**Background**

Pharmacy, teaching and quality-control laboratories weigh small samples into a vessel many times a day. They need an analytical balance with a draught shield that one person can set up, use and clean. Balances often stand side by side on a 600 mm deep bench.

**Goals**

- Weigh up to 120 g, vessel included, in steps of 0.1 mg. The full load may stand 30 mm off centre.
- Take vessels with a 70 mm foot, with 220 mm free height above the pan.
- Load from either side or from above, through openings at least 120 mm wide. Opening takes 3 N at most.
- Let the user recalibrate from the keys without handling a weight.
- Also weigh samples hung beneath the balance.
- Survive a hand pressing on the pan with 20 N.

**Constraints**

- 8,000 a year, at a factory cost of no more than 350 euros.
- Closed: 240 mm wide, 410 mm deep, 400 mm high. Open for loading: the same width, and 520 mm deep.
- Mass up to 6 kg.
- Rooms at 10 to 30 °C with ordinary draughts.
- A 10 ml spill at the pan must not reach the mechanism. Surfaces a spill can touch are cleaned without tools, with water or 70% ethanol.
- Levels on a bench that slopes 0.5° in any direction.
- Runs from an outside 12 V DC adapter with a 5.5 x 2.1 mm plug, drawing up to 6 W. Results leave through a nine-pin RS-232 socket (locking screws 25 mm apart) and a USB-A socket.
- May be shipped lying in any position.

# The design

**One part in 1.2 million**

120 g in steps of 0.1 mg is 1.2 million steps, and that picks the principle. A strain-gauge beam gives about 2 mV/V. At 5 V that is 10 mV, or 8 nV a step, which is lost in amplifier noise. So I balance the load with a coil in a magnet and measure the current.

The full load is 0.120 x 9.81 = 1.18 N. The coil has 640 turns at a mean diameter of 30.4 mm, so 61 m of wire in about 0.28 T, or 17 N/A. Hung straight under the pan it would need 1.18 / 17 = 69 mA, and 0.45 W in its 95 ohms, right inside the magnet whose strength sets the reading. A lever with arms of 16 and 80 mm cuts this to 14 mA and 18 mW. With an estimated 4 mA for the empty pan, full load takes about 18 mA.

The magnet is samarium-cobalt. It still loses about 0.04% per kelvin, which is 48 mg at full load, so a thermistor sits in the magnet's core and the processor corrects for it. Neodymium would drift two to three times as much.

**A cell without bearings**

Lever and load receiver are hinged on ten beryllium-copper strips 0.1 mm thick, with a waist 3 mm wide and 5 mm free length. Stop screws leave the lever 0.25 mm at 50 mm from its pivot, or 5 mrad. The bending stress there is 130,000 x 0.1 x 0.005 / (2 x 5) = 6.5 MPa, so the strips should not tire.

Two guide plates, on strips 45 mm apart, let the load receiver move only up and down. At the chassis the upper plate's two hinges sit on bendable arms. An M3 screw acts 29.25 mm from the arm's web and the hinge lies 3.25 mm from it, so one turn moves the hinge 0.5 x 3.25 / 29.25 = 0.056 mm. The factory trims the off-centre error with it. A turn on both arms shifts the reading of 120 g, standing 30 mm forward or back, by about 0.1 g. Nulling it to 0.1 mg so takes about a thousandth of a turn, finer than a hand can set a plain M3 screw. Before release the arms need a finer drive, such as a differential screw, and then a test.

I could cut the whole cell from one block. Hinges 0.1 mm thick then need long, slow cuts, and one bad hinge scraps the block. The cost aim decides against it. I screw the cell together from an extruded and milled 6061 chassis, a receiver sawn from bar, a die-cast lever and stamped strips. The price is more assembly, with pins and shims to hold the pieces while the strips are tightened.

**A hand on the pan**

The pan's support sits on a cone pin whose flange a spring holds up against a lip. The spring has 0.61 N/mm and is compressed 8.5 mm, so it pushes with 5.2 N, or 4.6 N after the weight of pin, support and pan. A harder push sinks the pin until the support's rim lands on the draught ring 2 mm below, and the rest goes into the case. The strip that couples receiver and lever, 2 x 0.1 mm at its waist, then carries under 8 N, or 40 MPa.

A load off centre tips the flange, 28.6 mm across, on its far edge. At 30 mm that takes 4.6 x 14.3 / 44.3 = 1.48 N, above the 1.18 N needed. At 40 mm it takes 1.21 N, almost no margin. A stiffer spring would help there but would pass more of a knock to the cell.

**The weight that waits inside**

Recalibration needs a known mass inside. A polished stainless bar, 16 mm across and 70 mm long, weighs 100 g. A gear motor turns an eccentric, which lowers a lifter and sets the bar into notches of a cradle on the receiver. Parked, the bar is 1.5 mm above its weighing place. Forks of the drive bracket and ribs in the housing cage it without touching, so the balance may travel on its side. A tab on the same cradle carries the eye for weighing below, reached through a swivel cover in the base.

**Glass that stays within the width**

Hinged side doors would have to cover 166 mm between front pane and rear post. Swung open on both sides, they would make the balance more than 500 mm wide, against 240 allowed. So the doors slide back. A side door travels 142 mm, because its centre is then still just over its track.

Acrylic panes would be lighter, but they hold charge, which pulls on the pan, and they craze under ethanol. I take 3 mm float glass. The five panes weigh about 1.6 kg, and 4 mm glass would add 0.5 kg and use up most of the 0.7 kg still free under the limit.

The frame is two extruded aluminium posts and two extruded rails, clamped to a moulded shield base by four M4 rods. One rail design serves both sides, turned end for end, with holes at both ends. That saves a second part and suits the cost aim. Two front caps latch into the rails. With them off, the front pane lifts out and the doors draw forward.

**Level, dry and quiet**

A tilt of 1.3 mrad alone takes 0.1 mg off 120 g. The base is therefore die-cast aluminium, with the cell's four pads in one plane, rather than a moulding that can creep. It stands on a fixed rear foot and two front M8 feet, 222 mm ahead of it and 174 mm apart.

Round the pan's stem the shield base has a collar, hooded by the pan support's skirt, and a gutter 5 mm deep. Between diameters of 76 and 23.5 mm the gutter holds 20 ml. Pan, draught ring and floor plate are stainless steel. Housing, shield base and roof are glass-filled PBT, which stands ethanol. At 8,000 a year their moulds pay. Two bulkheads part the cell from display, main board and sockets. Display, bubble level, gear motor, light barrier, earth plug and standard fasteners are bought.

A spring that stands on a housing screw earths the floor plate. Through an open hole in the deck, liquid that runs over the plate's edge would follow the spring down to where no cloth reaches. So a plug of conductive silicone fills the hole. The spring presses on its flange from below, and the plate lies on its domed top, which stands 0.3 mm above the deck when free and so keeps touch.

**Putting it together**

I build the cell on the bench first: lever on its strips, receiver, guide plates, coil, then the carrier with its magnet pot, centred on the coil by a 3 mm pin. The cell goes into the base, followed by calibration drive, weight, cone pin and main board. The housing, with its display, is lowered over them, and the earth spring is stood on its housing screw. The shield is built on its own base, with the earth plug pressed in from below, and screwed on from above. The doors slide in from the front, the floor plate is laid in, and front pane and caps close it. Ring, support and pan go in last.

**Check against the brief**

- 120 g: met on coil current, as about 18 mA through 95 ohms takes 1.7 V of the 5 V supply. The 0.1 mg step isn't shown yet: it is 12 nA in the coil, or 0.002 K in the magnet. Noise and drift must be worked out against these, then tested.
- Full load 30 mm off centre: the pin holds to 1.48 N, met. The remaining reading error stays open until the arms have their finer drive, and is to be tested after adjustment.
- 70 mm vessels: met, the pan's flat is 81 mm across. Free height: met, 244 mm, and 240 mm under the top door's handle screws as they pass over the pan.
- Openings: met, 138 mm at the sides and 150 mm at the top.
- Door force: about 1.1 N at a friction of 0.3, to be tested.
- Recalibration from the keys and weighing below: met by the built-in weight and the eye.
- 20 N on the pan: the cell is relieved; pan and support are to be tested.
- 350 euros: not costed. Parts and assembly must be priced before the moulds are ordered. The screwed cell and the common rail serve the cost aim.
- Size: met, 211 x 368 x 361 mm closed over the handles, and 469 mm deep with the doors open. Mass: met, 5.3 kg.
- 10 to 30 °C and draughts: to be tested. The shield has narrow gaps and no gaskets.
- 10 ml spill: the gutter has room for it, to be tested. Liquid that runs over the floor plate's edge finds the earth spring's hole in the deck closed by the plug.
- Cleaning: missed in the four wells of the shield screws, met without tools elsewhere. The wells open under the floor plate, 8 mm across and 14.5 mm deep, and liquid that creeps under the plate can stand round the screw heads, where no cloth reaches. Before release they must be closed to liquid. The model still has them open. The earth plug is 6.3 mm across when free and sits in a 6 mm hole, so it is squeezed by 0.3 mm and leaves no gap to a place out of reach. The rear pane stays in and is wiped in place. The PC-ABS caps and handles and the polycarbonate pan support are to be tested with ethanol. The bubble level is acrylic, which ethanol crazes, so it must give way to one with a glass face.
- 0.5° slope: met. The worst direction asks 2.1 mm of a front foot; it can be screwed in by 2.5 mm, and out by more.
- Supply and sockets: met, 4.5 W at 12 V.
- Shipping in any position: the weight is caged. Pan, support, ring and floor plate only lie in place, so I pack them in a tray of their own and tape the doors shut. Knocks are to be tested.

design.py (build123d, millimetres) builds the pieces and their assembly, and ends with product, the parts list, where each made piece names the folder of its shop programs. Its other words: bodies: what moves as one, the first standing still; joins: how the copies of a body hold; joints: a tree, each at 0 in the pose drawn; after: joints that move first; holds_by: the pair that keeps a setting, or hand, or load; lifts_off: kept on by its weight, or free to be pulled out; loose: taken away before the rest moves; lifted: off the floor for this move; stops: copies that meet at the end of a range; loops: pins that close a linkage; followers: pushed along until they touch; springs: their two ends; order: each copy with the way it comes from, and how far; show: about six seconds of the product at work; comes_out: pulls right out; along: threaded on before the wire is fixed; flexes: a piece that bends as the hinge; in_place: wound, tied or threaded where it sits; limbs: a latch, tab or flap that bends as part of its piece; carries: the load of its use; yearly: how many are made in a year; spec: the ratings, loads, sizes and flows of such a product; turn: leaves its place by turning; aside: pushed off its place meanwhile; harnesses: wires and cables with their ends, holds and runs, cut to length. Part 1 of 2:

FILE: design.py
"""Analytical balance, 120 g x 0.1 mg: force compensation cell, internal calibration weight and glass draft shield."""
from functools import cache
from math import cos, degrees, radians, sin, sqrt, tan

from build123d import *


# Housing: y = 0 is the front of the shield
belly_z, seam_z, riser_z, housing_z = 8, 21, 56, 72.5
body_x, shoulder_x, nose_x = 99.5, 90.5, 87  # half widths at the seam
nose_y, shoulder_y, body_y, rear_y = -110.5, -33, -9, 247
riser_y = (176, 183)  # foot and top of the step in the seam
wall, base_wall, base_floor, lip_h, boss_thread = 2.5, 4.5, 3, 3, 9
inside_r, root_r = 1.2, 0.6  # inside corners of the mouldings: between walls, and at ribs and bosses
slope, slope_y, nose_lean = 20, -23, 12
panel = Plane((0, slope_y, housing_z), x_dir=(1, 0, 0), z_dir=(0, -sin(radians(slope)), cos(radians(slope))))
overlay_t, window, window_v = 0.25, (119, 60), -57
overlay_edge = [(85, -95.5, 10), (88, -10, 2)]
lcd_glass, lcd_body = (123, 64, 1.1), (113, 54, 6)
level_at, level_d, level_z = (71, -54), 13, 48
foot_at, foot_d, foot_h, foot_ribs, stud_z, foot_pitch = (87, 3), 34, 11.5, 20, 7.8, 1.25
foot_roof = foot_h + 2 * foot_pitch
rear_foot_y = 225
well_at, well_z = [(s * x, y) for x, y in ((60, 12), (82, 135)) for s in (-1, 1)], 24  # housing screws
hatch_y, hatch_d, hatch_screw_y, hatch_t = 80, 16, 104, 1  # opening for weighing below
board_size, board_y, board_z, board_t = (120, 66), 209, 22, 1.6
board_holes = [(s * x, y) for x, y in ((54, -28), (54, 26), (24, 26)) for s in (-1, 1)]
# Socket windows (x, width, height): barrel 5.5 x 2.1, D-sub 9 with screws 25 apart, USB-A
sockets = {"power": (-40, 11, 12), "serial": (0, 33, 14), "usb": (40, 17, 9)}
# Two bulkheads shut the cell off from display, main board and sockets: y, half length, height of the joint, x of the cables' notches
notch, notch_x = 4.5, {"cell": -48, "home": 0, "motor": 32, "display": 60}
front_wall, rear_wall = (-42.3, 86.6, seam_z + lip_h, [notch_x["display"]]), (166.3, 96.1, 42, list(notch_x.values()))

# Draft shield
shield_x, shield_y, ledge_z, track_z, deck_z = 98.6, -10, 83, 87, 89.5
deck_x = 90.5
collar_d, collar_z, gutter_d, gutter_z, chimney_d = 23, 97.5, 76, 84.5, 48  # the collar stands higher than the draft ring's crest
deck_screws = [(s * 72, y) for y in (32, 158) for s in (-1, 1)]
glass, play, cap_t = 3, 0.3, 3
door_x, door_l, door_top, head_room = 91, 196, 343.4, 1.25
pane_y = cap_t + 0.2
rail_y, rail_end, rail_z, rail_top = pane_y + glass + 0.2, 254, 337.5, 354
rail_in, rail_out, rail_crown = 75, 97, 80
lid_x, lid_z = 84.5, 346.7
front_top = lid_z - 0.8
tongue_x, tongue_size, tongue_top = 89.8, (6.6, 4, 22), 350.6  # a cap's tongue: width, height, length in the rail
cap_z = 336
latch_w, latch_t, latch_l, latch_hole, barb_h = 5, 1.7, 15, 7, 0.6  # a cap's latch; its length is from the rail's end to the barb
post_y, post_end, post_in, post_lip, post_wall = 172, 245, 75.5, 72, 2
post_top, roof_z = rail_z - wall, 346
rod_x, rod_y, rod_top, rod_l, nut_z = 82.5, (194, 228), 344.5, 263, rail_z + 2  # tie rods
neck_w, nut_slot = 4.4, (7.3, 3.5)  # slot for their nuts in the rail
latch_z, cheek_x, sill_x = nut_z + play, 78.5, 87.3  # the caps' cheeks and the sill blocks locate the front pane by its notched corners
back_y = post_y + 3.2
keeper_at, keeper_pad = (back_y + glass + 4.3, 97.5), 4.5  # nylon screw behind the rear pane
handle_l, handle_w, handle_h, handle_y, handle_z, handle_pegs = 40, 10, 11.5, 6.5, 114.5, (14, 6)
top_travel, side_travel = post_y - handle_y - handle_w, 142  # a side door stops with its centre still over the track
boss_d, glass_hole, flange_t = 5.7, 6.2, 2

# Pan
pan_y, pan_d, pan_z, pan_t = 89, 90, 102, 0.5
plate_x, plate_y, plate_t, plate_lip = 86, (9.5, 171), 0.8, 4
ring_d, ring_crest, ring_h = 124, 104, 6.7
centre_hole, overload, finger_d, finger_r = collar_d + 1, 2, 20, 26
earth_at, earth_d, earth_wire, earth_z = well_at[3], 6.5, 0.5, well_z + wall + 4  # spring from a housing screw to the plug under the floor plate
earth_hole, plug_flange = 6, (10, 1)  # the plug closes this hole in the deck; its flange lies below

# Weighing cell, measured from the pan's axis and the underside of the chassis
cell_z, carrier_t = 20, 4
cell_x, cell_h, receiver_y, column_y = 31, 45, 6, (-66, -54)
fulcrum_y, lever_z, lever_t, strip_x, strip_w, strip_t = -10, 18, 4, 16, 8, 0.1
low_screw, high_screw, sill_screw = 14, 27, 5  # heights of the strips' screws
pivot_z, span = (low_screw + high_screw) / 2, high_screw - low_screw
guide_x, guide_t = 26.5, 3
guide_ends = (strip_w / 2 - receiver_y, column_y[1] - strip_w / 2)  # the flexures' screws in receiver and chassis
guide_eyes = (guide_ends[0] - span, guide_ends[1] + span)  # and in the guide plates
receiver_window, column_window = (44, 10, 36), (16, 13, 23)  # width, bottom, top
stop_y, stop_gap, stop_l, column_screw_x = sum(column_y) / 2, 0.25, 25, 14
# Corner load: each upper flexure's seat is an arm on a thin web; a turn of its screw moves the guide's hinge by 0.055
arm_x, arm_y, arm_t, web_t, jaw_t, corner_y = guide_x - strip_w / 2, -88, 5, 1.5, 6, -84
corner_d, corner_wire = 6, 0.8  # the spring that holds the arm against its screw
guard_d, guard_bore, guard_collar, guard_play = 4.9, 3.3, 7.5, (0.2, 0.15)  # the receiver's stops; play across and along them
trim_y, trim_z, trim_head, trim_collar, trim_l = -30, 29.5, (16, 3.5), (8, 6), 16  # the screw that brings the lever's centre of gravity to the height of its pivot
coil_y, coil_screw, vane_y = -90, 8, -124
pot_d, pot_bore, pot_floor, pot_h, pot_slot, pot_screw_x = 42, 34, 4, 25, (14, 13), 15
magnet_d, magnet_bore, magnet_z, magnet_h, pole_d, pole_h = 25.5, 5, 3.5, 6, 26, 5  # about 0.28 T at the coil
seat_play, jig_d = 0.1, 3  # a pin through former and pole centres the coil while the cell is screwed together
probe_d, probe_l, probe_way = 4.8, 8, (-20, -107)  # the thermistor in the magnet's core, and the hole for its leads
former_bore, coil_in, coil_out, coil_z, coil_h, former_flange = 27, 28.4, 32.4, 8.5, 7, 0.8
cover_t, cover_screws = 1.5, [(19 * cos(radians(a)), 19 * sin(radians(a))) for a in (0, 120, 240)]
carrier_screws = [(s * 36, y) for y in (-76, -105) for s in (-1, 1)]
sensor_size, sensor_y, sensor_z, sensor_screw_x = (82, 16), -120, 14, 36
# Overload: a spring holds the pin's flange up against the bush's lip; heights are above the receiver
bush_screw_x, bush_flange, bush_seat, bush_wall, bush_bore, bush_mouth = 19, 2, 13, 1.5, 29, 26
pin_flange, pin_spigot, pin_travel, cone_d, cone_h, cone_foot = (bush_bore - 0.4, 1.5), 7.2, 3.5, (7, 6), 8.5, 24.5
spring_d, spring_wire, spring_free, spring_z = 9.5, 0.7, 21, -1
pin_collar, pin_end, spring_seat = bush_seat - pin_flange[1], spring_z + pin_travel, spring_d + 0.3

# Calibration, measured like the cell
sheet_t, bend_r = 1.5, 1.5
weight_y, weight_z, weight_d, weight_l, spigot_d, weight_lift = 24, 31, 16, 70, 13, 1.5
end_rib, end_play = (35, 1.8), 1.2  # the housing's rib at each end of the weight, and the room before it
cradle_x, cradle_screw_x, hook_w, hook_l = 18, 10, 8, 11
lifter_x, lifter_z, pivot_y, axle_z, axle_d = 26.75, 13, 68, 30, 4
bracket_x, bracket_z, bracket_screws = 28.6, -carrier_t, [(-12, 58), (12, 58)]
cam_y, cam_z, cam_d, cam_throw, cam_w, motor_screw = 46, 6, 12, 1, 5, 4.5
shaft_d, shaft_l, shaft_flat = 3, 10, 1  # N20 output shaft
home_y, home_size, home_slot, home_screw = 45, (13.4, 6, 19), (6, 7), 7  # light barrier that the parked lifter's floor interrupts

# Wiring: the nets of each plug in their order, and the plugs' places on their boards
cell_pins = ["+5VA", "GND", "POS_A", "POS_B", "TEMP", "GND", "COIL_P", "COIL_N"]
motor_pins = ["MOTOR_A", "+3V3", "ENC_A", "ENC_B", "GND", "MOTOR_B"]
display_pins = ["+3V3", "GND", "LCD_CS", "LCD_SCK", "TOUCH", "LCD_DATA", "SCL", "SDA"]
home_pins = ["+3V3", "HOME", "GND"]
header_x, header_y = {"cell": -38, "home": -8, "motor": 14, "display": 38}, -28
sensor_header, coil_pads, probe_pads, coil_ohms = (-21.5, -3.5), (18, 4.5), (probe_way[0], 4.5), 95

PITCH = {1.6: 0.35, 2: 0.4, 2.5: 0.45, 3: 0.5, 4: 0.7, 8: 1.25}
UP = (Align.CENTER, Align.CENTER, Align.MIN)


def outline(corners, plane=Plane.XY):
    """A face through corners (u, v) or (u, v, radius)."""
    with BuildSketch(plane) as sketch:
        Polygon(*[c[:2] for c in corners], align=None)
        for u, v, radius in (c for c in corners if len(c) == 3):
            fillet(sketch.vertices().sort_by_distance((u, v))[0], radius)
    face = sketch.sketch.face()
    return face if face.normal_at().dot(plane.z_dir) > 0 else -face


def both(half):
    """The right half of an outline, and its mirror image."""
    return half + [(-u, *rest) for u, *rest in reversed(half)]


def oblong(x, y0, y1, z, r0=0.5, r1=None):
    return outline(both([(x, y0, r0), (x, y1, r1 or r0)]), Plane.XY.offset(z))


def turned(profile):
    """A round piece from its half section (radius, z)."""
    with BuildPart() as piece:
        revolve(outline(profile, Plane.XZ), Axis.Z)
    return piece.part


def peg(d, z0, z1, draft=1.0, tip_r=0):
    """A boss or core pin, d across at its tip z1 and wider by its draft at its root z0."""
    return turned([(0, z0), (d / 2 + abs(z1 - z0) * tan(radians(draft)), z0), (d / 2, z1, tip_r) if tip_r else (d / 2, z1), (0, z1)])


def tapped(d, depth):
    """A blind tapped hole down from z = 0, with its drilled run-out."""
    core, end = (d - PITCH[d]) / 2, -depth - 3 * PITCH[d]
    return turned([(0, 0), (d / 2, 0), (d / 2, -depth), (core, -depth), (core, end), (0, end - 0.6 * core)])


def across(profile, half=150):
    """A section (y, z), drawn out to both sides."""
    return Solid.extrude(outline(profile, Plane.YZ.offset(-half)), (2 * half, 0, 0))


def pad(x0, x1, y0, y1, z, high, draft=1.0):
    """A drafted rib or block on the plane z, and its mirror image."""
    with BuildPart() as block:
        extrude(outline([(x0, y0), (x1, y0), (x1, y1), (x0, y1)], Plane.XY.offset(z)), high, taper=draft)
    return [block.part, block.part.mirror(Plane.YZ)]


def footprint(z, inset=0.0, front=None):
    """The housing's outline at height z, set in from the seam."""
    front = inset if front is None else front
    jog = 0.2 * inset
    return outline(both([(nose_x - inset, nose_y + front, 12 - inset), (shoulder_x - inset, shoulder_y + jog, 20 + inset),
                         (body_x - inset, body_y + jog, 20 - inset), (body_x - inset, rear_y - inset, 8 - inset)]), Plane.XY.offset(z))


def shell(*levels):
    """A ruled body through outlines (z, inset, inset at the front)."""
    return Solid.make_loft([footprint(*level).outer_wire() for level in levels], ruled=True)


def riser(gap=0.0):
    """All that lies below the seam between base and housing."""
    return across([(-150, -20), (300, -20), (300, riser_z), (riser_y[1] - gap, riser_z, 3), (riser_y[0] - gap, seam_z, 3), (-150, seam_z)])


def under_top(depth=0.0):
    """All that lies below the housing's top and its sloping panel."""
    z, y = housing_z - depth, slope_y + depth * tan(radians(slope / 2))
    return across([(-150, 0), (300, 0), (300, z), (y, z, 12), (-150, z - (y + 150) * tan(radians(slope)))])


def above_belly(rise=0.0):
    z = belly_z + rise
    return across([(-130, z + 3), (-40, z), (300, z), (300, 100), (-130, 100)])


def rim(body, z, way):
    """The edges between the sides of a body and its faces that look up or down (way 1, -1), beyond the height z."""
    caps = [face for face in body.faces() if way * face.normal_at().Z > 0.9 and way * (face.center().Z - z) > 0]
    return [edge for face in caps for edge in face.edges() if sum(edge in other.edges() for other in caps) == 1]


@cache
def base_room():
    room = (shell((belly_z, base_wall + 1.5, base_wall + 8), (seam_z, base_wall), (riser_z + 4, base_wall - 1)) & above_belly(base_floor)).solid()
    return room.fillet(1.2, rim(room, seam_z, -1))


def base_bosses():
    """Tapped bosses: x, y, top, thread."""
    return ([(x, y, well_z, 4) for x, y in well_at] + [(x, board_y + y, board_z, 3) for x, y in board_holes]
            + [(x, pan_y + y, cell_z - carrier_t, 4) for x, y in carrier_screws]
            + [(x, pan_y + y, cell_z + bracket_z, 3) for x, y in bracket_screws] + [(0, hatch_screw_y, belly_z + 6, 3)])


def socket_window(x, w, h):
    face = Plane((x, rear_y - base_wall - 1, board_z + board_t + h / 2 - 0.5), x_dir=(-1, 0, 0), z_dir=(0, 1, 0))
    return Solid.extrude_taper(outline(both([(w / 2, -h / 2, 1), (w / 2, h / 2, 1)]), face), (0, base_wall + 2, 0), -5)


@cache
def base_casting():
    with BuildPart() as base:
        add(shell((belly_z - 1, 2.5, 9), (seam_z, 0), (riser_z + 4, 0.7)) & above_belly() & riser())
        add(shell((seam_z, wall + play), (seam_z + lip_h, wall + play + 0.2)))
        with BuildPart(mode=Mode.SUBTRACT):
            add(base_room())
            with Locations(*[(s * foot_at[0], foot_at[1]) for s in (-1, 1)]):
                add(peg(foot_d + 8, belly_z, foot_roof + base_floor, 5), mode=Mode.SUBTRACT)
                add(peg(12, foot_roof, well_z, 2), mode=Mode.SUBTRACT)
            for x, y, top, thread in base_bosses():
                add(Pos(x, y) * peg(thread + 3.5, belly_z, top, 2), mode=Mode.SUBTRACT)
        for y, half, top, notches in (front_wall, rear_wall):
            extrude(oblong(half, y - 1, y + 1, top), belly_z + 2 - top, taper=-1)
            for x in notches:
                cut = [(x + u, z, *r) for u, z, *r in both([(notch / 2 - 0.3, top - notch, 1.5), (notch / 2, top)])]
                extrude(outline(cut, Plane.XZ.offset(-y)), 3, both=True, mode=Mode.SUBTRACT)
        with Locations(*[(s * foot_at[0], foot_at[1]) for s in (-1, 1)]):
            add(peg(foot_d + 3, belly_z - 1, foot_roof, 5), mode=Mode.SUBTRACT)
        add(Pos(0, hatch_y) * peg(hatch_d, belly_z, belly_z + base_floor + 1, 6), mode=Mode.SUBTRACT)
        add([socket_window(*size) for size in sockets.values()], mode=Mode.SUBTRACT)
    return base.part


def make_base():
    with BuildPart() as base:
        add(base_casting())
        for x, y, top, thread in base_bosses():
            add(Pos(x, y, top) * tapped(thread, boss_thread), mode=Mode.SUBTRACT)
        with Locations(*[(s * foot_at[0], foot_at[1], well_z) for s in (-1, 1)]):
            Hole(4, well_z - foot_roof)  # M8
    return base.part


def housing_room():
    room = (shell((seam_z - 1, wall, 1.6), (housing_z, wall + 0.9, 2.2)) & under_top(wall)).solid()
    return room.fillet(1, rim(room, seam_z, 1))


def housing_body():
    reach = housing_z + 1 - seam_z
    with BuildPart() as body:
        add(shell((seam_z, 0), (housing_z + 1, 0.9, -reach * tan(radians(nose_lean)))) & under_top())
        fillet(rim(body.part, seam_z, 1), 0.8)
    return body.part


chimney_z = gutter_z - wall - play


def make_housing():
    ceiling = housing_z - wall
    with BuildPart() as housing:
        add(housing_body())
        with BuildPart(mode=Mode.SUBTRACT) as room:
            add(housing_room())
            with Locations(*well_at):
                add(peg(13, housing_z, well_z), mode=Mode.SUBTRACT)
            fillet(room.edges(Select.NEW), inside_r)
            with Locations(*deck_screws):
                add(peg(7, housing_z, housing_z - 13), mode=Mode.SUBTRACT)
            fillet(room.edges(Select.NEW), root_r)
            add(Pos(*level_at) * peg(level_d + 4.2, housing_z, level_z - 2), mode=Mode.SUBTRACT)
            fillet(room.edges(Select.NEW), root_r)
            with BuildSketch(Plane.XY.offset(ceiling)):  # ribs that keep the parked weight on its lifter
                with Locations(*[(s * 21, pan_y + weight_y) for s in (-1, 1)]):
                    Rectangle(1.8, 16)
            extrude(amount=cell_z + weight_z + weight_d / 2 + 1 - ceiling, taper=1, mode=Mode.SUBTRACT)
            fillet(room.edges(Select.LAST).group_by(Axis.Z)[-1], root_r)
            with BuildSketch(Plane.XY.offset(ceiling)):  # ribs that stop it endwise before a shoulder rides over the lifter
                with Locations(*[(s * (weight_l / 2 + end_play + end_rib[0] / 2), pan_y + weight_y) for s in (-1, 1)]):
                    Rectangle(*end_rib)
            extrude(amount=cell_z + weight_z - ceiling, taper=0.5, mode=Mode.SUBTRACT)
            fillet(room.edges(Select.LAST).group_by(Axis.Z)[-1], root_r)
            for y, _, top, _ in (front_wall, rear_wall):
                extrude(oblong(body_x, y - 0.7, y + 0.7, top + 0.2, 0.2), housing_z - top, taper=-0.5, mode=Mode.SUBTRACT)
                fillet(room.edges(Select.NEW).filter_by_position(Axis.Z, top + 1, housing_z), root_r)
        add(riser(0.2), mode=Mode.SUBTRACT)
        with Locations(*well_at):
            add([peg(9, housing_z, well_z + wall, tip_r=root_r), peg(4.5, well_z + wall, well_z)], mode=Mode.SUBTRACT)
        with Locations(*deck_screws):
            add(peg(2.8, housing_z, housing_z - 11, 0.5), mode=Mode.SUBTRACT)
        add(Pos(*level_at) * peg(level_d + 0.2, housing_z, level_z, 0.5), mode=Mode.SUBTRACT)
        with Locations((0, pan_y)):  # a chimney round the pan's pin keeps seepage from the cell
            add(peg(chimney_d + 3.6, housing_z, chimney_z))
            fillet(housing.edges(Select.LAST).sort_by(Axis.Z)[0], inside_r)
            add(peg(chimney_d, ceiling, chimney_z), mode=Mode.SUBTRACT)
        extrude(outline(both([(u + 0.2, v + 0.2 * (1 if v > window_v else -1), r) for u, v, r in overlay_edge]), panel), -overlay_t, mode=Mode.SUBTRACT)
        for (w, h, _), depth in ((lcd_glass, overlay_t + lcd_glass[2]), (lcd_body, wall)):
            with BuildSketch(panel.offset(-depth)):
                with Locations((0, window_v)):
                    RectangleRounded(w + 0.6, h + 0.6, 0.5)
            extrude(amount=depth, taper=-slope - 2, mode=Mode.SUBTRACT)
    return housing.part


level_v = (level_at[1] - slope_y) / cos(radians(slope))


def make_overlay():
    with BuildPart() as overlay:
        with BuildSketch():
            add(outline(both(overlay_edge)))
            with Locations((0, window_v)):
                RectangleRounded(*window, 2, mode=Mode.SUBTRACT)
            with Locations((level_at[0], level_v)):
                Circle(level_d / 2 + 0.5, mode=Mode.SUBTRACT)
        extrude(amount=overlay_t)
    return overlay.part


def make_display():
    """Bought: backlit LCD under a capacitive cover glass, whose face is z = 0."""
    with BuildPart() as display:
        Box(*lcd_glass, align=(Align.CENTER, Align.CENTER, Align.MAX))
        with Locations((0, 0, -lcd_glass[2])):
            Box(*lcd_body, align=(Align.CENTER, Align.CENTER, Align.MAX))
    return display.part


def make_level():
    return turned([(0, 0), (level_d / 2, 0), (level_d / 2, 7, 0.5), (0, 7)])


def make_foot():
    with BuildPart() as foot:
        with BuildSketch(Plane.XY.offset(foot_h)):
            Circle(foot_d / 2)
            with PolarLocations(foot_d / 2 + 0.3, foot_ribs, start_angle=180 / foot_ribs):
                Circle(1.6, mode=Mode.SUBTRACT)
        extrude(amount=2 - foot_h, taper=1)
        add(peg(16, 2, 0, 20))
        add(turned([(9.3, foot_h), (9.5, 4.5, 0.5), (13.4, 4.5, 0.5), (13.6, foot_h)]), mode=Mode.SUBTRACT)
        add(stud * make_hex_bolt(), mode=Mode.SUBTRACT)
    return foot.part


stud = Pos(0, 0, stud_z) * Rot(180, 0, 0)
hatch_reach, hatch_r = hatch_screw_y - hatch_y, 12


def make_hatch():
    with BuildPart() as hatch:
        with BuildSketch():
            SlotCenterPoint((0, -hatch_reach / 2), (0, 0), 2 * hatch_r)
            Circle(1.7, mode=Mode.SUBTRACT)
        extrude(amount=hatch_t)
    return hatch.part


def shield_room():
    x, y0, y1 = shield_x - wall, shield_y + wall, rear_y - 0.9 - wall
    with BuildPart() as room:
        loft([oblong(x, y0, y1, housing_z, 5.5, 4.5), oblong(x - 0.2, y0 + 0.2, y1 - 0.2, ledge_z - 1.5, 5.3, 4.3),
              oblong(x - 3.2, y0 + 9, y1 - 1, track_z - wall, 2)], ruled=True)
        fillet(room.edges().filter_by(Plane.XY).filter_by_position(Axis.Z, housing_z + 1, track_z), inside_r)
        loft([oblong(deck_x + 1.2, rail_y - 0.3, y1 - 0.4, ledge_z - 1.5, 2.6), oblong(deck_x - wall, rail_y + 3, y1 - 0.7, deck_z - wall, 1.5)])
        fillet(room.faces().sort_by(Axis.Z)[-1].edges(), inside_r)
    return room.part


def door_lug(side, x, y, w, l, z):
    """A lug's outline; its rear end leads the closing door in."""
    lug = outline([(x, y - l / 2, 0.4), (x + w, y - l / 2, 0.4), (x + w, y + l / 2, 0.4), (x + 1.3, y + l / 2, 0.4), (x, y, 3)], Plane.XY.offset(z))
    return lug if side > 0 else lug.mirror(Plane.YZ)


def pilots(z, high):
    """Ribs that enter the posts' hollows and locate them."""
    return [rib for x in (post_in + post_wall + 0.2, deck_x - post_wall - 1.6) for rib in pad(x, x + 1.4, rod_y[0] + 6, rod_y[1] - 6, z, high, 3)]


def make_shield_base():
    y1, outside, door_stop = rear_y - 0.9, door_x + glass + play, handle_y + handle_w + side_travel
    with BuildPart() as shield:
        loft([oblong(shield_x, shield_y, y1, housing_z, 8, 7), oblong(shield_x - 0.2, shield_y + 0.2, y1 - 0.2, ledge_z, 7.8, 6.8),
              oblong(outside + 0.3, 0.5, y1 - 0.4, track_z, 2)], ruled=True)
        extrude(oblong(deck_x + 0.1, rail_y, y1 - 0.6, track_z), deck_z - track_z, taper=2)
        extrude(oblong(deck_x - 1, rail_y + 0.1, rail_y + 2.6, deck_z), 3.5, taper=2)  # lip behind the front pane
        extrude(oblong(deck_x - 0.2, 0.8, cap_t, track_z), 2)  # rib before the front pane; the doors pass it when they are drawn out
        add(pad(sill_x, deck_x - 0.2, 1.5, rail_y + 1, track_z, 2))
        with BuildSketch(Plane.YZ):  # the lip's root is rounded into the floor, so that the pane stands flat
            with Locations((rail_y - root_r, track_z)):
                Circle(root_r)
        extrude(amount=sill_x, both=True, mode=Mode.SUBTRACT)
        add(pad(deck_x - 2.2, deck_x - 0.2, door_stop, door_stop + 8, deck_z, 7.5))  # stops of the side doors
        add(pilots(deck_z, 2.5))
        for y, top in ((6.5, 92), (190, 94)):  # lugs that keep the doors on their tracks
            for s in (-1, 1):
                loft([door_lug(s, outside + lean, y, w, l, z) for w, l, lean, z in ((4, 10, -0.1, ledge_z - 1), (2.4, 9, 0.1, top))])
        with BuildPart(mode=Mode.SUBTRACT) as room:
            add(shield_room())
            with Locations(*deck_screws):
                add(peg(12, deck_z, housing_z), mode=Mode.SUBTRACT)
            fillet(room.edges(Select.NEW), inside_r)
            add(Pos(0, pan_y) * peg(gutter_d + 2 * wall, deck_z, gutter_z - wall, 3, inside_r + wall), mode=Mode.SUBTRACT)
            fillet(room.edges(Select.NEW), inside_r)
        with Locations((0, pan_y)):
            add(peg(gutter_d, deck_z, gutter_z, 3, inside_r), mode=Mode.SUBTRACT)
            add(peg(collar_d, gutter_z, collar_z))
            fillet(shield.edges(Select.LAST).sort_by(Axis.Z)[0], inside_r)
            add(peg(collar_d - 4, gutter_z - wall, collar_z), mode=Mode.SUBTRACT)
        add(Pos(*earth_at) * peg(earth_hole, deck_z - wall, deck_z), mode=Mode.SUBTRACT)
        with Locations(*deck_screws):
            add([peg(8, deck_z, housing_z + wall, tip_r=root_r), peg(3.9, housing_z + wall, housing_z)], mode=Mode.SUBTRACT)
        with Locations(*rods):
            add(peg(4.4, deck_z - wall, deck_z), mode=Mode.SUBTRACT)
    return shield.part


rods = [(s * rod_x, y) for s in (-1, 1) for y in rod_y]


def post_section(side):
    """The post's extruded section, with a lip for the rear pane; hollow, with two ports for the tie rods."""
    with BuildSketch() as section:
        add(outline([(post_lip, post_y, 0.5), (deck_x, post_y, 0.5), (deck_x, post_end, 2), (83, post_end, 2), (post_in, 234, 4),
                     (post_in, back_y - 0.2), (post_lip, back_y - 0.2, 0.5)]))
        with BuildSketch(mode=Mode.SUBTRACT):
            add(outline([(post_in + post_wall, post_y + post_wall, 1), (deck_x - post_wall, post_y + post_wall, 1),
                         (deck_x - post_wall, post_end - post_wall, 1), (84.1, post_end - post_wall, 1), (post_in + post_wall, 233.4, 2)]))
            with Locations(*[(rod_x, y) for y in rod_y]):
                Circle(3.8, mode=Mode.SUBTRACT)
                Rectangle(7, post_wall, align=(Align.MIN, Align.CENTER), mode=Mode.SUBTRACT)
                Circle(2.2)
            with Locations((post_in, keeper_at[0])):
                RectangleRounded(2 * keeper_pad, 8, 1, mode=Mode.SUBTRACT)
    return section.sketch if side > 0 else section.sketch.mirror(Plane.YZ)


def make_post(side):
    with BuildPart() as post:
        extrude(post_section(side), post_top - deck_z, dir=(0, 0, 1))
        with Locations(Plane((side * post_in, keeper_at[0], keeper_at[1] - deck_z), z_dir=(-side, 0, 0))):
            Hole(2, keeper_pad)  # M4
    return post.part


def make_left_post():
    return make_post(-1)


def make_right_post():
    return make_post(1)


port_w, port_z = tongue_size[0] + 0.4, tongue_top - tongue_size[1] - play
rail_mid = (rail_y + rail_end) / 2
# Holes for the cap's barb and for the rods' tips (y, diameter, depth); at both ends, as one rail serves both sides
rail_holes = [(s * (y - rail_mid), d, depth) for s in (-1, 1)
              for y, d, depth in ((rail_y + latch_l, latch_hole, nut_z + play - rail_z), *[(y, 4.1, rod_top - rail_z) for y in rod_y])]


def rail_section():
    """Grooves for the side door and the top door; a slot for the tie rods' nuts and a port for the cap."""
    h = rail_top - rail_z
    with BuildSketch() as section:
        add(outline([(rail_in, 0, 0.5), (rail_out, 0, 0.5), (rail_out, h, 1.2), (rail_crown, h, 1.2), (rail_in, 4.5, 2)]))
        for x0, x1, z0, z1 in ((door_x - play, door_x + glass + play, rail_z, door_top + head_room), (rail_in, lid_x + 0.4, lid_z, lid_z + glass + 0.5),
                               (rod_x - neck_w / 2, rod_x + neck_w / 2, rail_z, nut_z), (rod_x - nut_slot[0] / 2, rod_x + nut_slot[0] / 2, nut_z, nut_z + nut_slot[1]),
                               (tongue_x - port_w / 2, tongue_x + port_w / 2, port_z, tongue_top)):
            with Locations((x0, z0 - rail_z)):
                Rectangle(x1 - x0, z1 - z0, align=Align.MIN, mode=Mode.SUBTRACT)
    return section.sketch


def make_rail():
    with BuildPart() as rail:
        extrude(Plane.XZ * rail_section(), (rail_end - rail_y) / 2, both=True)
        for y, d, depth in rail_holes:
            add(Pos(rod_x, y) * turned([(0, 0), (d / 2, 0), (d / 2, depth), (0, depth + 0.3 * d)]), mode=Mode.SUBTRACT)
    return rail.part


barb_y, barb_d = rail_y + latch_l, latch_hole - 0.3


def make_right_cap():
    """Its face is y = 0. The tongue passes over the front pane into the rail; a press on the key under the rail frees the latch."""
    top, out, low = rail_top, rail_out + 0.3, cap_z
    with BuildPart() as cap:
        extrude(outline([(rail_in - 0.3, low, 1.5), (out, low, 1.5), (out, top, 2), (rail_crown - 0.3, top, 2), (rail_in - 0.3, rail_z + 4.5, 3)],
                        Plane.XZ.offset(-rail_y)), rail_y, taper=1)
        chamfer(cap.faces().sort_by(Axis.Y)[0].edges(), 0.5)
        extrude(outline([(70, 330), (out - 2.6, 330), (out - 2.6, top - wall, 1), (70, top - wall)], Plane.XZ.offset(-rail_y)), rail_y - cap_t, taper=1, mode=Mode.SUBTRACT)
        with BuildSketch(Plane.XZ.offset(-cap_t)):
            with Locations((tongue_x, tongue_top)):
                RectangleRounded(*tongue_size[:2], 0.5, align=(Align.CENTER, Align.MAX))
        extrude(amount=cap_t - rail_y - tongue_size[2], taper=0.5)
        with Locations((rod_x, cap_t, latch_z)):
            Box(latch_w, barb_y - cap_t, latch_t, align=(Align.CENTER, Align.MIN, Align.MIN))
        with Locations((cheek_x, cap_t, latch_z)):  # cheek beside the front pane
            Box(wall, glass, front_top - latch_z, align=Align.MIN)
        ramp = across([(barb_y - 5, nut_z - barb_h), (barb_y - 1, nut_z - barb_h), (barb_y + 4, latch_z + 0.4), (barb_y + 4, top), (barb_y - 5, top)])
        add(Pos(rod_x, barb_y) * peg(barb_d, nut_z - barb_h, latch_z + latch_t, 0) & ramp)
        with BuildSketch(Plane.XY.offset(latch_z + 0.5)):  # key
            with Locations((rod_x, barb_y)):
                SlotOverall(barb_d - 0.6, 2.6, rotation=90)
        extrude(amount=cap_z - latch_z, taper=1)
        with BuildSketch(Plane.XZ):
            with Locations((80.5, rail_z + 3)):
                SlotOverall(8, 1.8)
        extrude(amount=-1.2, mode=Mode.SUBTRACT)
    return cap.part


def make_left_cap():
    return make_right_cap().mirror(Plane.YZ)


def make_roof():
    with BuildPart() as roof:
        extrude(oblong(deck_x, post_y, post_end, post_top, 1, 2), wall)
        extrude(oblong(rail_in - 0.5, post_y, post_end, rail_z, 1), roof_z - rail_z, taper=1)
        cove = [(rail_in + 0.5, post_top), (rail_in + 0.5, rail_z), (rail_in - 0.5, rail_z, root_r), (rail_in - 0.5 - tan(radians(1)), rail_z + 1)]
        extrude(outline(both(cove), Plane.XZ.offset(1 - post_end)), post_end - post_y - 2)  # rounds the flanges' roots, clear of the rails' edges
        for y0, y1, r in ((post_y + wall + 0.5, back_y + glass + play, root_r), (back_y + glass + 2.3, post_end - wall, inside_r)):
            extrude(oblong(rail_in - 3, y0, y1, post_top, 1.6), roof_z - wall - post_top, taper=1, mode=Mode.SUBTRACT)
            fillet(roof.edges(Select.LAST).group_by(Axis.Z)[-1], r)
        for y0, y1 in ((post_y, post_y + wall + 0.5), (back_y + glass + play, back_y + glass + 2.3)):  # the rear pane's top lies between
            extrude(oblong(post_lip - 1.5, y0, y1, post_top), -4, taper=1)
        add(pilots(post_top, -2.5))
        for y in (post_y + 3, post_end - 11):  # keys in the rails' slots keep them parallel
            add(pad(rod_x - neck_w / 2 + 0.15, rod_x + neck_w / 2 - 0.15, y, y + 8, rail_z, 1.7))
        with Locations(*rods):
            add(peg(4.3, post_top, rail_z), mode=Mode.SUBTRACT)
    return roof.part


def sheet(w, h):
    return [(0, 0, 1), (w, 0, 1), (w, h, 1), (0, h, 1)]


# Panes: outline, holes for the handle
hole_y, sill_h, shoulder_h, front_h = handle_y + handle_pegs[1] - cap_t, 4.3, cap_z - track_z, front_top - track_z
panes = {"front": (both([(sill_x - play, 0, 1), (sill_x - play, sill_h, glass), (deck_x, sill_h, 0.4), (deck_x, shoulder_h, 1),
                         (cheek_x - play, shoulder_h, glass), (cheek_x - play, front_h, 1)]), []),
         "rear": (sheet(2 * post_in - 1, post_top - deck_z - 0.5), []),
         "side": (sheet(door_l, door_top - track_z), [(hole_y, handle_z - track_z + s * handle_pegs[0]) for s in (-1, 1)]),
         "top": (sheet(2 * lid_x, door_l), [(lid_x + s * handle_pegs[0], hole_y) for s in (-1, 1)])}


def make_pane(name):
    edge, holes = panes[name]
    with BuildPart() as pane:
        extrude(outline(edge), glass)
        for at in holes:
            with Locations(at):
                Hole(glass_hole / 2)
    return pane.part


def make_front_pane():
    return make_pane("front")


def make_rear_pane():
    return make_pane("rear")


def make_side_door():
    return make_pane("side")


def make_top_door():
    return make_pane("top")


pegs = [(s * handle_pegs[0], handle_pegs[1]) for s in (-1, 1)]
grip_slot = (33, 2.6, 7.5)  # length, width, height above the glass


def make_handle():
    """Stands on the glass at z = 0; its bosses line the holes and take the screws."""
    with BuildPart() as handle:
        with BuildSketch():
            Rectangle(handle_l, 3.6, align=(Align.CENTER, Align.MIN))
        extrude(amount=handle_h, taper=1)
        fillet(handle.edges().filter_by(Axis.Y).group_by(Axis.Z)[-1], 2.5)
        fillet([edge for edge in handle.edges() if edge.center().Z > 1 and not 1 < edge.center().Y < 3], 0.8)
        extrude(oblong(handle_l / 2 - 0.3, 2, handle_w, 0, 1), flange_t)
        with BuildSketch(Plane.XZ):
            with Locations((0, grip_slot[2])):
                SlotOverall(*grip_slot[:2])
        extrude(amount=-1.4, mode=Mode.SUBTRACT)
        with Locations(*pegs):
            add([peg(boss_d, 0, 0.2 - glass), peg(5.2, 1, 4.5, 3)])
            add(peg(1.7, -glass, 3.2, 0.5), mode=Mode.SUBTRACT)
    return handle.part


def make_handle_plate():
    """Clamps the glass from behind, and stops the opened door."""
    with BuildPart() as plate:
        extrude(oblong(handle_l / 2, 0, handle_w, -glass, 1), -wall)
        with Locations(*pegs):
            Hole(1.2)
    return plate.part


plate_bend = plate_y[1] - 2 * plate_t
plate_holes = [(0, pan_y, centre_hole), *[(s * finger_r, pan_y, finger_d) for s in (-1, 1)]]  # two for fingers, under the draft ring


def make_floor_plate():
    with BuildPart() as plate:
        add(across([(plate_y[0], 0), (plate_y[1], 0, 2 * plate_t), (plate_y[1], plate_lip), (plate_y[1] - plate_t, plate_lip),
                    (plate_y[1] - plate_t, plate_t, plate_t), (plate_y[0], plate_t)], plate_x))
        fillet(plate.edges().filter_by(Axis.Z).group_by(Axis.Y)[0], 2)
        for x, y, d in plate_holes:
            with Locations((x, y, plate_t)):
                Hole(d / 2)
    return plate.part


def make_earth_spring():
    return make_washer(earth_d - 2 * earth_wire, earth_d, deck_z - wall - plug_flange[1] - earth_z)


def make_earth_plug():
    """Bought: conductive silicone, drawn as hole and floor plate squeeze it; the deck's upper face is z = 0."""
    d, t = plug_flange
    return peg(earth_hole, -wall, 0).fuse(peg(d, -wall, -wall - t, 0))


def drawn(line):
    """The half section of a drawn piece whose upper face follows line (radius, z, inner bend radius)."""
    ways = [(Vector(b[:2]) - Vector(a[:2])).normalized() for a, b in zip(line, line[1:])]
    upper, lower = [], []
    for (r, z, *bend), u, v in zip(line, ways[:1] + ways, ways + ways[-1:]):
        down = Vector(u.Y + v.Y, -u.X - v.X) * (pan_t / (1 + u.dot(v)))
        crest = u.cross(v).Z < 0
        upper.append((r, z, *[b + pan_t * crest for b in bend]))
        lower.append((r + down.X, z + down.Y, *[b + pan_t * (not crest) for b in bend]))
    return upper, lower


ring_line = [(centre_hole / 2, pan_t), (ring_crest / 2 - 7, pan_t, 2), (ring_crest / 2, ring_h + 0.6, 1.5), (ring_d / 2, 0.6)]
pan_line = [(0, 0), (pan_d / 2 - 4, 0, 1.5), (pan_d / 2, -2, 1.5), (pan_d / 2, -5)]


def make_draft_ring():
    upper, lower = drawn(ring_line)
    return turned(upper + [(ring_d / 2, 0)] + lower[-2::-1])


def make_pan():
    upper, lower = drawn(pan_line)
    return turned(upper + lower[::-1])


receiver_top = cell_z + cell_h
cone_z, support_z = receiver_top + cone_foot, pan_z - pan_t
support_r, support_rim, skirt_r = pan_d / 2 - pan_t - play, support_z - (deck_z + plate_t + pan_t + overload), collar_d / 2 + 3.3


def make_pan_support():
    """Its top is z = 0. The hub sits on the cone, the skirt hoods the shield's collar, and under overload the rim lands on the draft ring's floor."""
    taper, r = (cone_d[0] - cone_d[1]) / 2 / cone_h, support_r
    hub, skirt = cone_z + 1.5 - support_z, collar_z - 3 - support_z
    socket = lambda z: (cone_d[0] / 2 - taper * (z + support_z - cone_z), z)
    with BuildPart() as support:
        add(turned([(0, 0), (r - 3.9, 0), (r - 0.1, -2.3), (r, -support_rim), (r - 1.2, -support_rim), (r - 1.4, -3, 0.8), (r - 4.2, -1.5, 0.8), (skirt_r, -1.5, 0.4),
                    (skirt_r - 0.1, skirt), (skirt_r - 1.2, skirt), (skirt_r - 1.3, -1.5, 0.4), (5, -1.5, 0.4), (4.8, hub), socket(hub), (*socket(-1.5), 0.8), (0, -1.5)]))
        with PolarLocations(finger_r + 1, 4):  # fingers reach the skirt through these
            Hole(finger_d / 2)
    return support.part


def make_cone_pin():
    """Measured from the receiver's top, like its bush. It sinks under 4.6 N on the pan's centre, and tips on the flange's edge under 1.2 N at 40 from it."""
    top = cone_foot + cone_h
    return turned([(0, pin_end), (pin_spigot / 2 - 0.3, pin_end), (pin_spigot / 2, pin_end + 0.3), (pin_spigot / 2, pin_collar), (pin_flange[0] / 2, pin_collar),
                   (pin_flange[0] / 2, bush_seat), (cone_d[0] / 2, bush_seat), (cone_d[0] / 2, cone_foot), (cone_d[1] / 2, top, 0.5), (0, top)])


bush_h, bush_reach = bush_seat + bush_wall, bush_screw_x + 3


def make_pin_bush():
    """A cup over the pin's flange, with two feet."""
    r = bush_bore / 2
    with BuildPart() as bush:
        with BuildSketch():
            RectangleRounded(2 * bush_reach, 9, 3)
        extrude(amount=bush_flange, taper=3)
        add(turned([(0, 0), (r + bush_wall + 0.5, 0), (r + bush_wall, bush_h, 1), (0, bush_h)]))
        add([peg(bush_bore, 0, bush_seat, 2.5), peg(bush_mouth, bush_seat, bush_h, 5)], mode=Mode.SUBTRACT)
        with Locations(*[(s * bush_screw_x, 0) for s in (-1, 1)]):
            add(peg(2.8, 0, bush_flange, 4), mode=Mode.SUBTRACT)
    return bush.part


spring_l = pin_collar - spring_z


def make_overload_spring():
    return make_washer(spring_d - 2 * spring_wire, spring_d, spring_l)


def cell_window(size, y):
    w, z0, z1 = size
    return outline(both([(w / 2, z0, 3.5), (w / 2, z1, 3.5)]), Plane.XZ.offset(-y))


def flexure_seats(y):
    return [turn(s * guide_x, y, z) for turn, z in ((Pos, cell_h), (downward, 0)) for s in (-1, 1)]


# The extruded section (y, z): a column, the tongue from which the lever hangs, and the corner-load arms on their web, over a fixed jaw
tongue_z = (high_screw - strip_w / 2, high_screw + strip_w / 2)
jaw_z, arm_z, web_y, bay_r = tongue_z[1], cell_h - arm_t, column_y[1] - web_t, 8
chassis_section = [(column_y[0], 0), (column_y[1], 0), (column_y[1], tongue_z[0], 2), (fulcrum_y, tongue_z[0]), (fulcrum_y, jaw_z), (column_y[1], jaw_z, 1),
                   (column_y[1], cell_h), (arm_y, cell_h), (arm_y, arm_z), (web_y, arm_z, 0.8), (web_y, jaw_z, 0.8), (arm_y, jaw_z), (arm_y, jaw_z - jaw_t),
                   (column_y[0], jaw_z - jaw_t, 2)]
corners = [(s * guide_x, corner_y) for s in (-1, 1)]
guards = [(s * guide_x, fulcrum_y, high_screw) for s in (-1, 1)]
guard_thread, trim_hole = 9, trim_collar[0] + 2


def make_chassis():
    with BuildPart() as chassis:
        add(across(chassis_section, cell_x))
        extrude(oblong(arm_x, arm_y - 5, column_y[1] + 5, jaw_z), cell_h, mode=Mode.SUBTRACT)  # parts the two arms
        extrude(oblong(arm_x, arm_y - 5, column_y[0], 0, 0.5, bay_r), cell_h, mode=Mode.SUBTRACT)
        extrude(cell_window(column_window, column_y[1] + 3), column_y[1] + 3 - column_y[0], mode=Mode.SUBTRACT)
        with Locations(*flexure_seats(guide_ends[1]), *[rearward(s * strip_x, fulcrum_y, high_screw) for s in (-1, 1)]):
            add(tapped(3, 5.5), mode=Mode.SUBTRACT)
        with Locations(*[rearward(*at) for at in guards]):
            add(tapped(3, guard_thread), mode=Mode.SUBTRACT)
        with Locations(*[downward(s * column_screw_x, stop_y, 0) for s in (-1, 1)]):
            add(tapped(4, 9.5), mode=Mode.SUBTRACT)
        with Locations((0, stop_y, jaw_z)):  # M4 for the stop screws
            Hole(2, jaw_z)
        with Locations((0, trim_y, jaw_z)):
            Hole(trim_hole / 2, strip_w)
        with Locations(*[(*at, cell_h) for at in corners]):
            Hole(1.7, arm_t)
            Hole(1.5, cell_h)  # M3 in the jaw
    return chassis.part


def make_corner_spring():
    return make_washer(corner_d - 2 * corner_wire, corner_d, arm_z - jaw_z)


guard_l, collar_l = receiver_y - fulcrum_y + guard_play[1], -receiver_y - fulcrum_y - guard_play[1]


def make_guard_sleeve():
    """Stands on the tongue's end and passes through the receiver without touching it; shimmed there, it holds the receiver while the strips are tightened."""
    return turned([(guard_bore / 2, 0), (guard_collar / 2, 0), (guard_collar / 2, collar_l), (guard_d / 2, collar_l), (guard_d / 2, guard_l), (guard_bore / 2, guard_l)])


guard_hole = guard_d + 2 * guard_play[0]


def make_load_receiver():
    with BuildPart() as receiver:
        Box(2 * cell_x, 2 * receiver_y, cell_h, align=UP)
        extrude(cell_window(receiver_window, receiver_y), 2 * receiver_y, mode=Mode.SUBTRACT)
        with Locations(*flexure_seats(guide_ends[0]), rearward(0, receiver_y, sill_screw), *[downward(s * cradle_screw_x, 0, 0) for s in (-1, 1)]):
            add(tapped(3, 5.5), mode=Mode.SUBTRACT)
        with Locations(*[(s * bush_screw_x, 0, cell_h) for s in (-1, 1)]):
            add(tapped(2.5, 5), mode=Mode.SUBTRACT)
        with Locations((0, 0, cell_h)):
            Hole(spring_seat / 2, -spring_z)
        with Locations(*[rearward(x, receiver_y, z) for x, _, z in guards]):
            Hole(guard_hole / 2)
    return receiver.part


guide_l = guide_eyes[0] - guide_eyes[1] + strip_w
guide_edge = both([(13, 9 - guide_l / 2, 4), (21, -guide_l / 2, 2), (cell_x, -guide_l / 2, 2), (cell_x, guide_l / 2, 2), (21, guide_l / 2, 2), (13, guide_l / 2 - 9, 4)])
guide_holes = [(s * guide_x, t * (guide_l - strip_w) / 2) for s in (-1, 1) for t in (-1, 1)]
jig_holes = [(s * 18, 0) for s in (-1, 1)]  # pins hold the plate here while its strips are tightened


def make_guide_plate():
    with BuildPart() as plate:
        extrude(outline(guide_edge), guide_t)
        with Locations(*guide_holes):
            Hole(1.5)  # M3
        with Locations(*jig_holes):
            Hole(2)
    return plate.part


def rearward(x, y, z):
    return Pos(x, y, z) * Rot(-90, 0, 0)


def downward(x, y, z):
    return Pos(x, y, z) * Rot(180, 0, 0)


lever_stock = 0.6


@cache
def lever_casting():
    bar, nose, tail = fulcrum_y + lever_stock, receiver_y + lever_stock, coil_y - coil_screw - 4
    with BuildPart() as lever:
        extrude(outline(both([(1.2, vane_y - 4, 0.8), (1.2, tail - 8, 4), (4.5, tail, 3), (4.5, column_y[1], 20), (9, bar - 6, 1), (4, bar - 4, 1), (4, nose - 3)]),
                        Plane.XY.offset(lever_z)), lever_t, taper=3)
        extrude(oblong(strip_x + 5, bar - 6.5, bar, lever_z, 1), low_screw - strip_w / 2 - lever_z, taper=2)
        extrude(oblong(4.8, nose - 6.8, nose + 0.2, lever_z, 1), high_screw + strip_w / 2 - lever_z, taper=1.5)
    return lever.part


def make_lever():
    with BuildPart() as lever:
        add(lever_casting())
        with BuildSketch(Plane.XY.offset(lever_z)):  # milled seats of the fulcrum strips
            with Locations(*[(s * (strip_x + 1), fulcrum_y + 1) for s in (-1, 1)]):
                Rectangle(12, 2)
        extrude(amount=-strip_w, mode=Mode.SUBTRACT)
        add(across([(receiver_y - 0.6, 0), (20, 0), (20, 50), (receiver_y, 50), (receiver_y, high_screw - strip_w / 2), (receiver_y - 0.6, high_screw - strip_w / 2)]), mode=Mode.SUBTRACT)
        with Locations(rearward(0, receiver_y, high_screw), *[rearward(s * strip_x, fulcrum_y, low_screw) for s in (-1, 1)]):
            Hole(1.5, 7)  # M3
        with Locations(*[(0, coil_y + s * coil_screw, lever_z + lever_t) for s in (-1, 1)]):
            Hole(1.2, lever_t)
        with Locations(*[(0, y, lever_z + lever_t) for y in (coil_y, trim_y)]):
            Hole(2, lever_t)  # clearance for the centring pin; M4 for the trim screw
        with Locations(Plane((0, vane_y, lever_z + lever_t / 2), z_dir=(1, 0, 0))):
            Hole(0.5)  # the light passes here at null
    return lever.part


def strip_outline(span, waist):
    """A flexure strip along y, with an eye at 0 and one at span."""
    w = strip_w / 2
    return both([(w, -w, 1), (w, w, 1), (waist / 2, w, 0.8), (waist / 2, span - w, 0.8), (w, span - w, 1), (w, span + w, 1)])


strips = {"flexure": (span, 3), "coupling": (high_screw - sill_screw, 2)}  # between the screws, waist


def make_strip(span, waist):
    with BuildPart() as strip:
        extrude(outline(strip_outline(span, waist)), strip_t)
        with Locations((0, 0), (0, span)):
            Hole(1.6)
    return strip.part


clamp_t, clamp_edge = 0.5, both([(strip_w / 2, -strip_w / 2, 1), (strip_w / 2, strip_w / 2, 1)])


def make_strip_washer():
    """Square, so that a fork can keep it from turning the strip's eye; its edge ends the hinge."""
    with BuildPart() as washer:
        extrude(outline(clamp_edge), clamp_t)
        Hole(1.6)
    return washer.part


def make_flexure():
    return make_strip(*strips["flexure"])


def make_coupling_strip():
    return make_strip(*strips["coupling"])


carrier_edge = both([(44, sensor_y - 8, 5), (44, column_y[0] - 1, 5), (21.5, column_y[0] - 1, 2), (21.5, column_y[1] + 2, 3)])
standoffs = [(s * sensor_screw_x, sensor_y) for s in (-1, 1)]
carrier_holes = ([(*at, 4.5) for at in carrier_screws] + [(s * column_screw_x, stop_y, 4.5) for s in (-1, 1)] + [(0, stop_y, 4.5)]
                 + [(s * pot_screw_x, coil_y, 3.4) for s in (-1, 1)] + [(*at, 4.2) for at in standoffs] + [(0, coil_y, 6), (*probe_way, 5)])

def make_carrier():
    with BuildPart() as carrier:
        extrude(outline(carrier_edge), carrier_t)
        for x, y, d in carrier_holes:
            with Locations((x, y)):
                Hole(d / 2)
    return carrier.part


magnet_seat, pole_spigot = magnet_d + seat_play, (magnet_bore - seat_play, 1)


def make_pot():
    with BuildPart() as pot:
        add(turned([(magnet_bore / 2, 0), (pot_d / 2, 0), (pot_d / 2, pot_h), (pot_bore / 2, pot_h), (pot_bore / 2, pot_floor),
                    (magnet_seat / 2, pot_floor), (magnet_seat / 2, magnet_z), (magnet_bore / 2, magnet_z)]))
        with Locations((0, 0, pot_slot[1])):
            Box(pot_slot[0], pot_d, pot_h, align=UP, mode=Mode.SUBTRACT)
        with Locations(*[(s * pot_screw_x, 0, pot_floor) for s in (-1, 1)]):
            Hole(1.5, pot_floor)  # M3
        with Locations(*[(*at, pot_h) for at in cover_screws]):
            add(tapped(2, 4.5), mode=Mode.SUBTRACT)
    return pot.part


def make_magnet():
    return make_washer(magnet_bore, magnet_d, magnet_h)


def make_pole():
    """Its spigot centres it on the magnet, as the pot's seat does the magnet."""
    d, l = pole_spigot
    return turned([(jig_d / 2, -l), (d / 2, -l), (d / 2, 0), (pole_d / 2, 0), (pole_d / 2, pole_h), (jig_d / 2, pole_h)])


def make_former():
    """Measured from the underside of the winding."""
    top = lever_z - coil_z
    with BuildPart() as former:
        add(turned([(jig_d / 2, coil_h), (former_bore / 2, coil_h), (former_bore / 2, -former_flange), (coil_out / 2, -former_flange), (coil_out / 2, 0),
                    (coil_in / 2, 0), (coil_in / 2, coil_h), (coil_out / 2, coil_h), (coil_out / 2, top), (jig_d / 2, top)]))
        with Locations(*[(0, s * coil_screw, top) for s in (-1, 1)]):
            Hole(1, top - coil_h)  # M2
    return former.part


def make_coil():
    return make_washer(coil_in, coil_out, coil_h)


cover_d = pot_d + 2


def make_pot_cover():
    with BuildPart() as cover:
        Cylinder(cover_d / 2, cover_t, align=UP)
        with Locations(*cover_screws):
            Hole(1.2)
    return cover.part


def make_board(size, holes):
    with BuildPart() as board:
        extrude(oblong(size[0] / 2, -size[1] / 2, size[1] / 2, 0, 2), board_t)
        with Locations(*holes):
            Hole(1.6)
    return board.part


sensor_holes = [(s * sensor_screw_x, 0) for s in (-1, 1)]


def make_sensor_board():
    return make_board(sensor_size, sensor_holes)


def make_main_board():
    return make_board(board_size, board_holes + [(s * 12.5, board_size[1] / 2 - 4.94) for s in (-1, 1)])  # and the D-sub's two lugs


def vee(z, d, top):
    """A right-angled notch in an edge at height top, which seats a round of diameter d with its axis at z."""
    apex = z - d / sqrt(2)
    return [(weight_y - (top - apex), top, 0.8), (weight_y, apex, 1), (weight_y + (top - apex), top, 0.8)]


# Channels: half width, the floor's ends, a cheek's outline (y, z) from bend to bend, holes in the cheeks and in the floor (.., .., d)
knee, fork = sheet_t + bend_r, spigot_d / 2 + 1.5  # the bracket's forks keep the weight in place without touching it
channels = {
    "cradle": (cradle_x, (-receiver_y, weight_y + 11), [(weight_y - 11, knee), (weight_y - 11, 27, 1), *vee(weight_z - weight_lift + sheet_t, weight_d, 27),
                                                       (weight_y + 11, 27, 1), (weight_y + 11, knee)], [], [(s * cradle_screw_x, 0, 3.4) for s in (-1, 1)]),
    "lifter": (lifter_x, (38, 62), [(38, knee), (38, 5, 1), (weight_y - 10, 5, 2), (weight_y - 10, 15.5, 1), *vee(weight_z - lifter_z, spigot_d, 15.5), (50, 15.5, 5),
                                   (pivot_y - 6, 23, 4), (pivot_y + 6, 23, 4), (pivot_y + 6, 11, 4), (62, 5, 1), (62, knee)], [(pivot_y, axle_z - lifter_z, axle_d + 0.2)], []),
    "bracket": (bracket_x, (37, pivot_y + 6), [(37, knee), (37, 19, 3), (weight_y - 13, 19, 3), (weight_y - 13, 40, 2), (weight_y - fork, 40, 1), (weight_y - fork, 25.5, 4),
                                                 (weight_y + fork, 25.5, 4), (weight_y + fork, 40, 1), (pivot_y + 6, 40, 4), (pivot_y + 6, knee)],
                [(pivot_y, axle_z - bracket_z, axle_d + 0.2), (cam_y, cam_z - bracket_z, 4.1), *[(cam_y + s * motor_screw, cam_z - bracket_z, 1.8) for s in (-1, 1)]],
                [(*at, 3.4) for at in bracket_screws] + [(0, home_y + home_screw, 2.4)])}


def make_channel(half, ends, cheek, cheek_holes, floor_holes):
    """A sheet bent to a U; the floor's underside is z = 0."""
    with BuildPart() as channel:
        with BuildSketch(Plane.XZ.offset(-cheek[0][0])):
            with Locations((half - knee, knee)):
                Circle(knee)
                Circle(bend_r, mode=Mode.SUBTRACT)
                Rectangle(knee, knee, align=(Align.MIN, Align.MAX), mode=Mode.INTERSECT)
        extrude(amount=cheek[0][0] - cheek[-1][0])
        extrude(outline(cheek, Plane.YZ.offset(half - sheet_t)), sheet_t)
        extrude(outline([(0, ends[0]), (half - knee, ends[0]), (half - knee, ends[1]), (0, ends[1])]), sheet_t)
        mirror(about=Plane.YZ)
        for y, z, d in cheek_holes:
            with Locations(Plane((0, y, z), z_dir=(1, 0, 0))):
                Hole(d / 2)
        for x, y, d in floor_holes:
            with Locations((x, y, sheet_t)):
                Hole(d / 2, sheet_t)
    return channel.part


hook_eye = (hook_l - sheet_t - 3, 2.5)  # below the floor, diameter


def make_cradle():
    """Carries the weight during calibration; the tab with the eye is the hook for weighing below."""
    y, low = -receiver_y - knee, sheet_t - hook_l
    with BuildPart() as cradle:
        add(make_channel(*channels["cradle"]))
        add(across([(-receiver_y + 1, sheet_t), (y, sheet_t, knee), (y, low), (y + sheet_t, low), (y + sheet_t, 0, bend_r), (-receiver_y + 1, 0)], hook_w / 2))
        with Locations(rearward(0, y + sheet_t, -hook_eye[0])):
            Hole(hook_eye[1] / 2, sheet_t)
    return cradle.part


# The light barrier's two arms come up through these; the strip between them is its flag
home_windows = [[(s * x, home_y + y, 1) for x, y in ((2, -5), (7.7, -5), (7.7, 4), (2, 4))] for s in (-1, 1)]
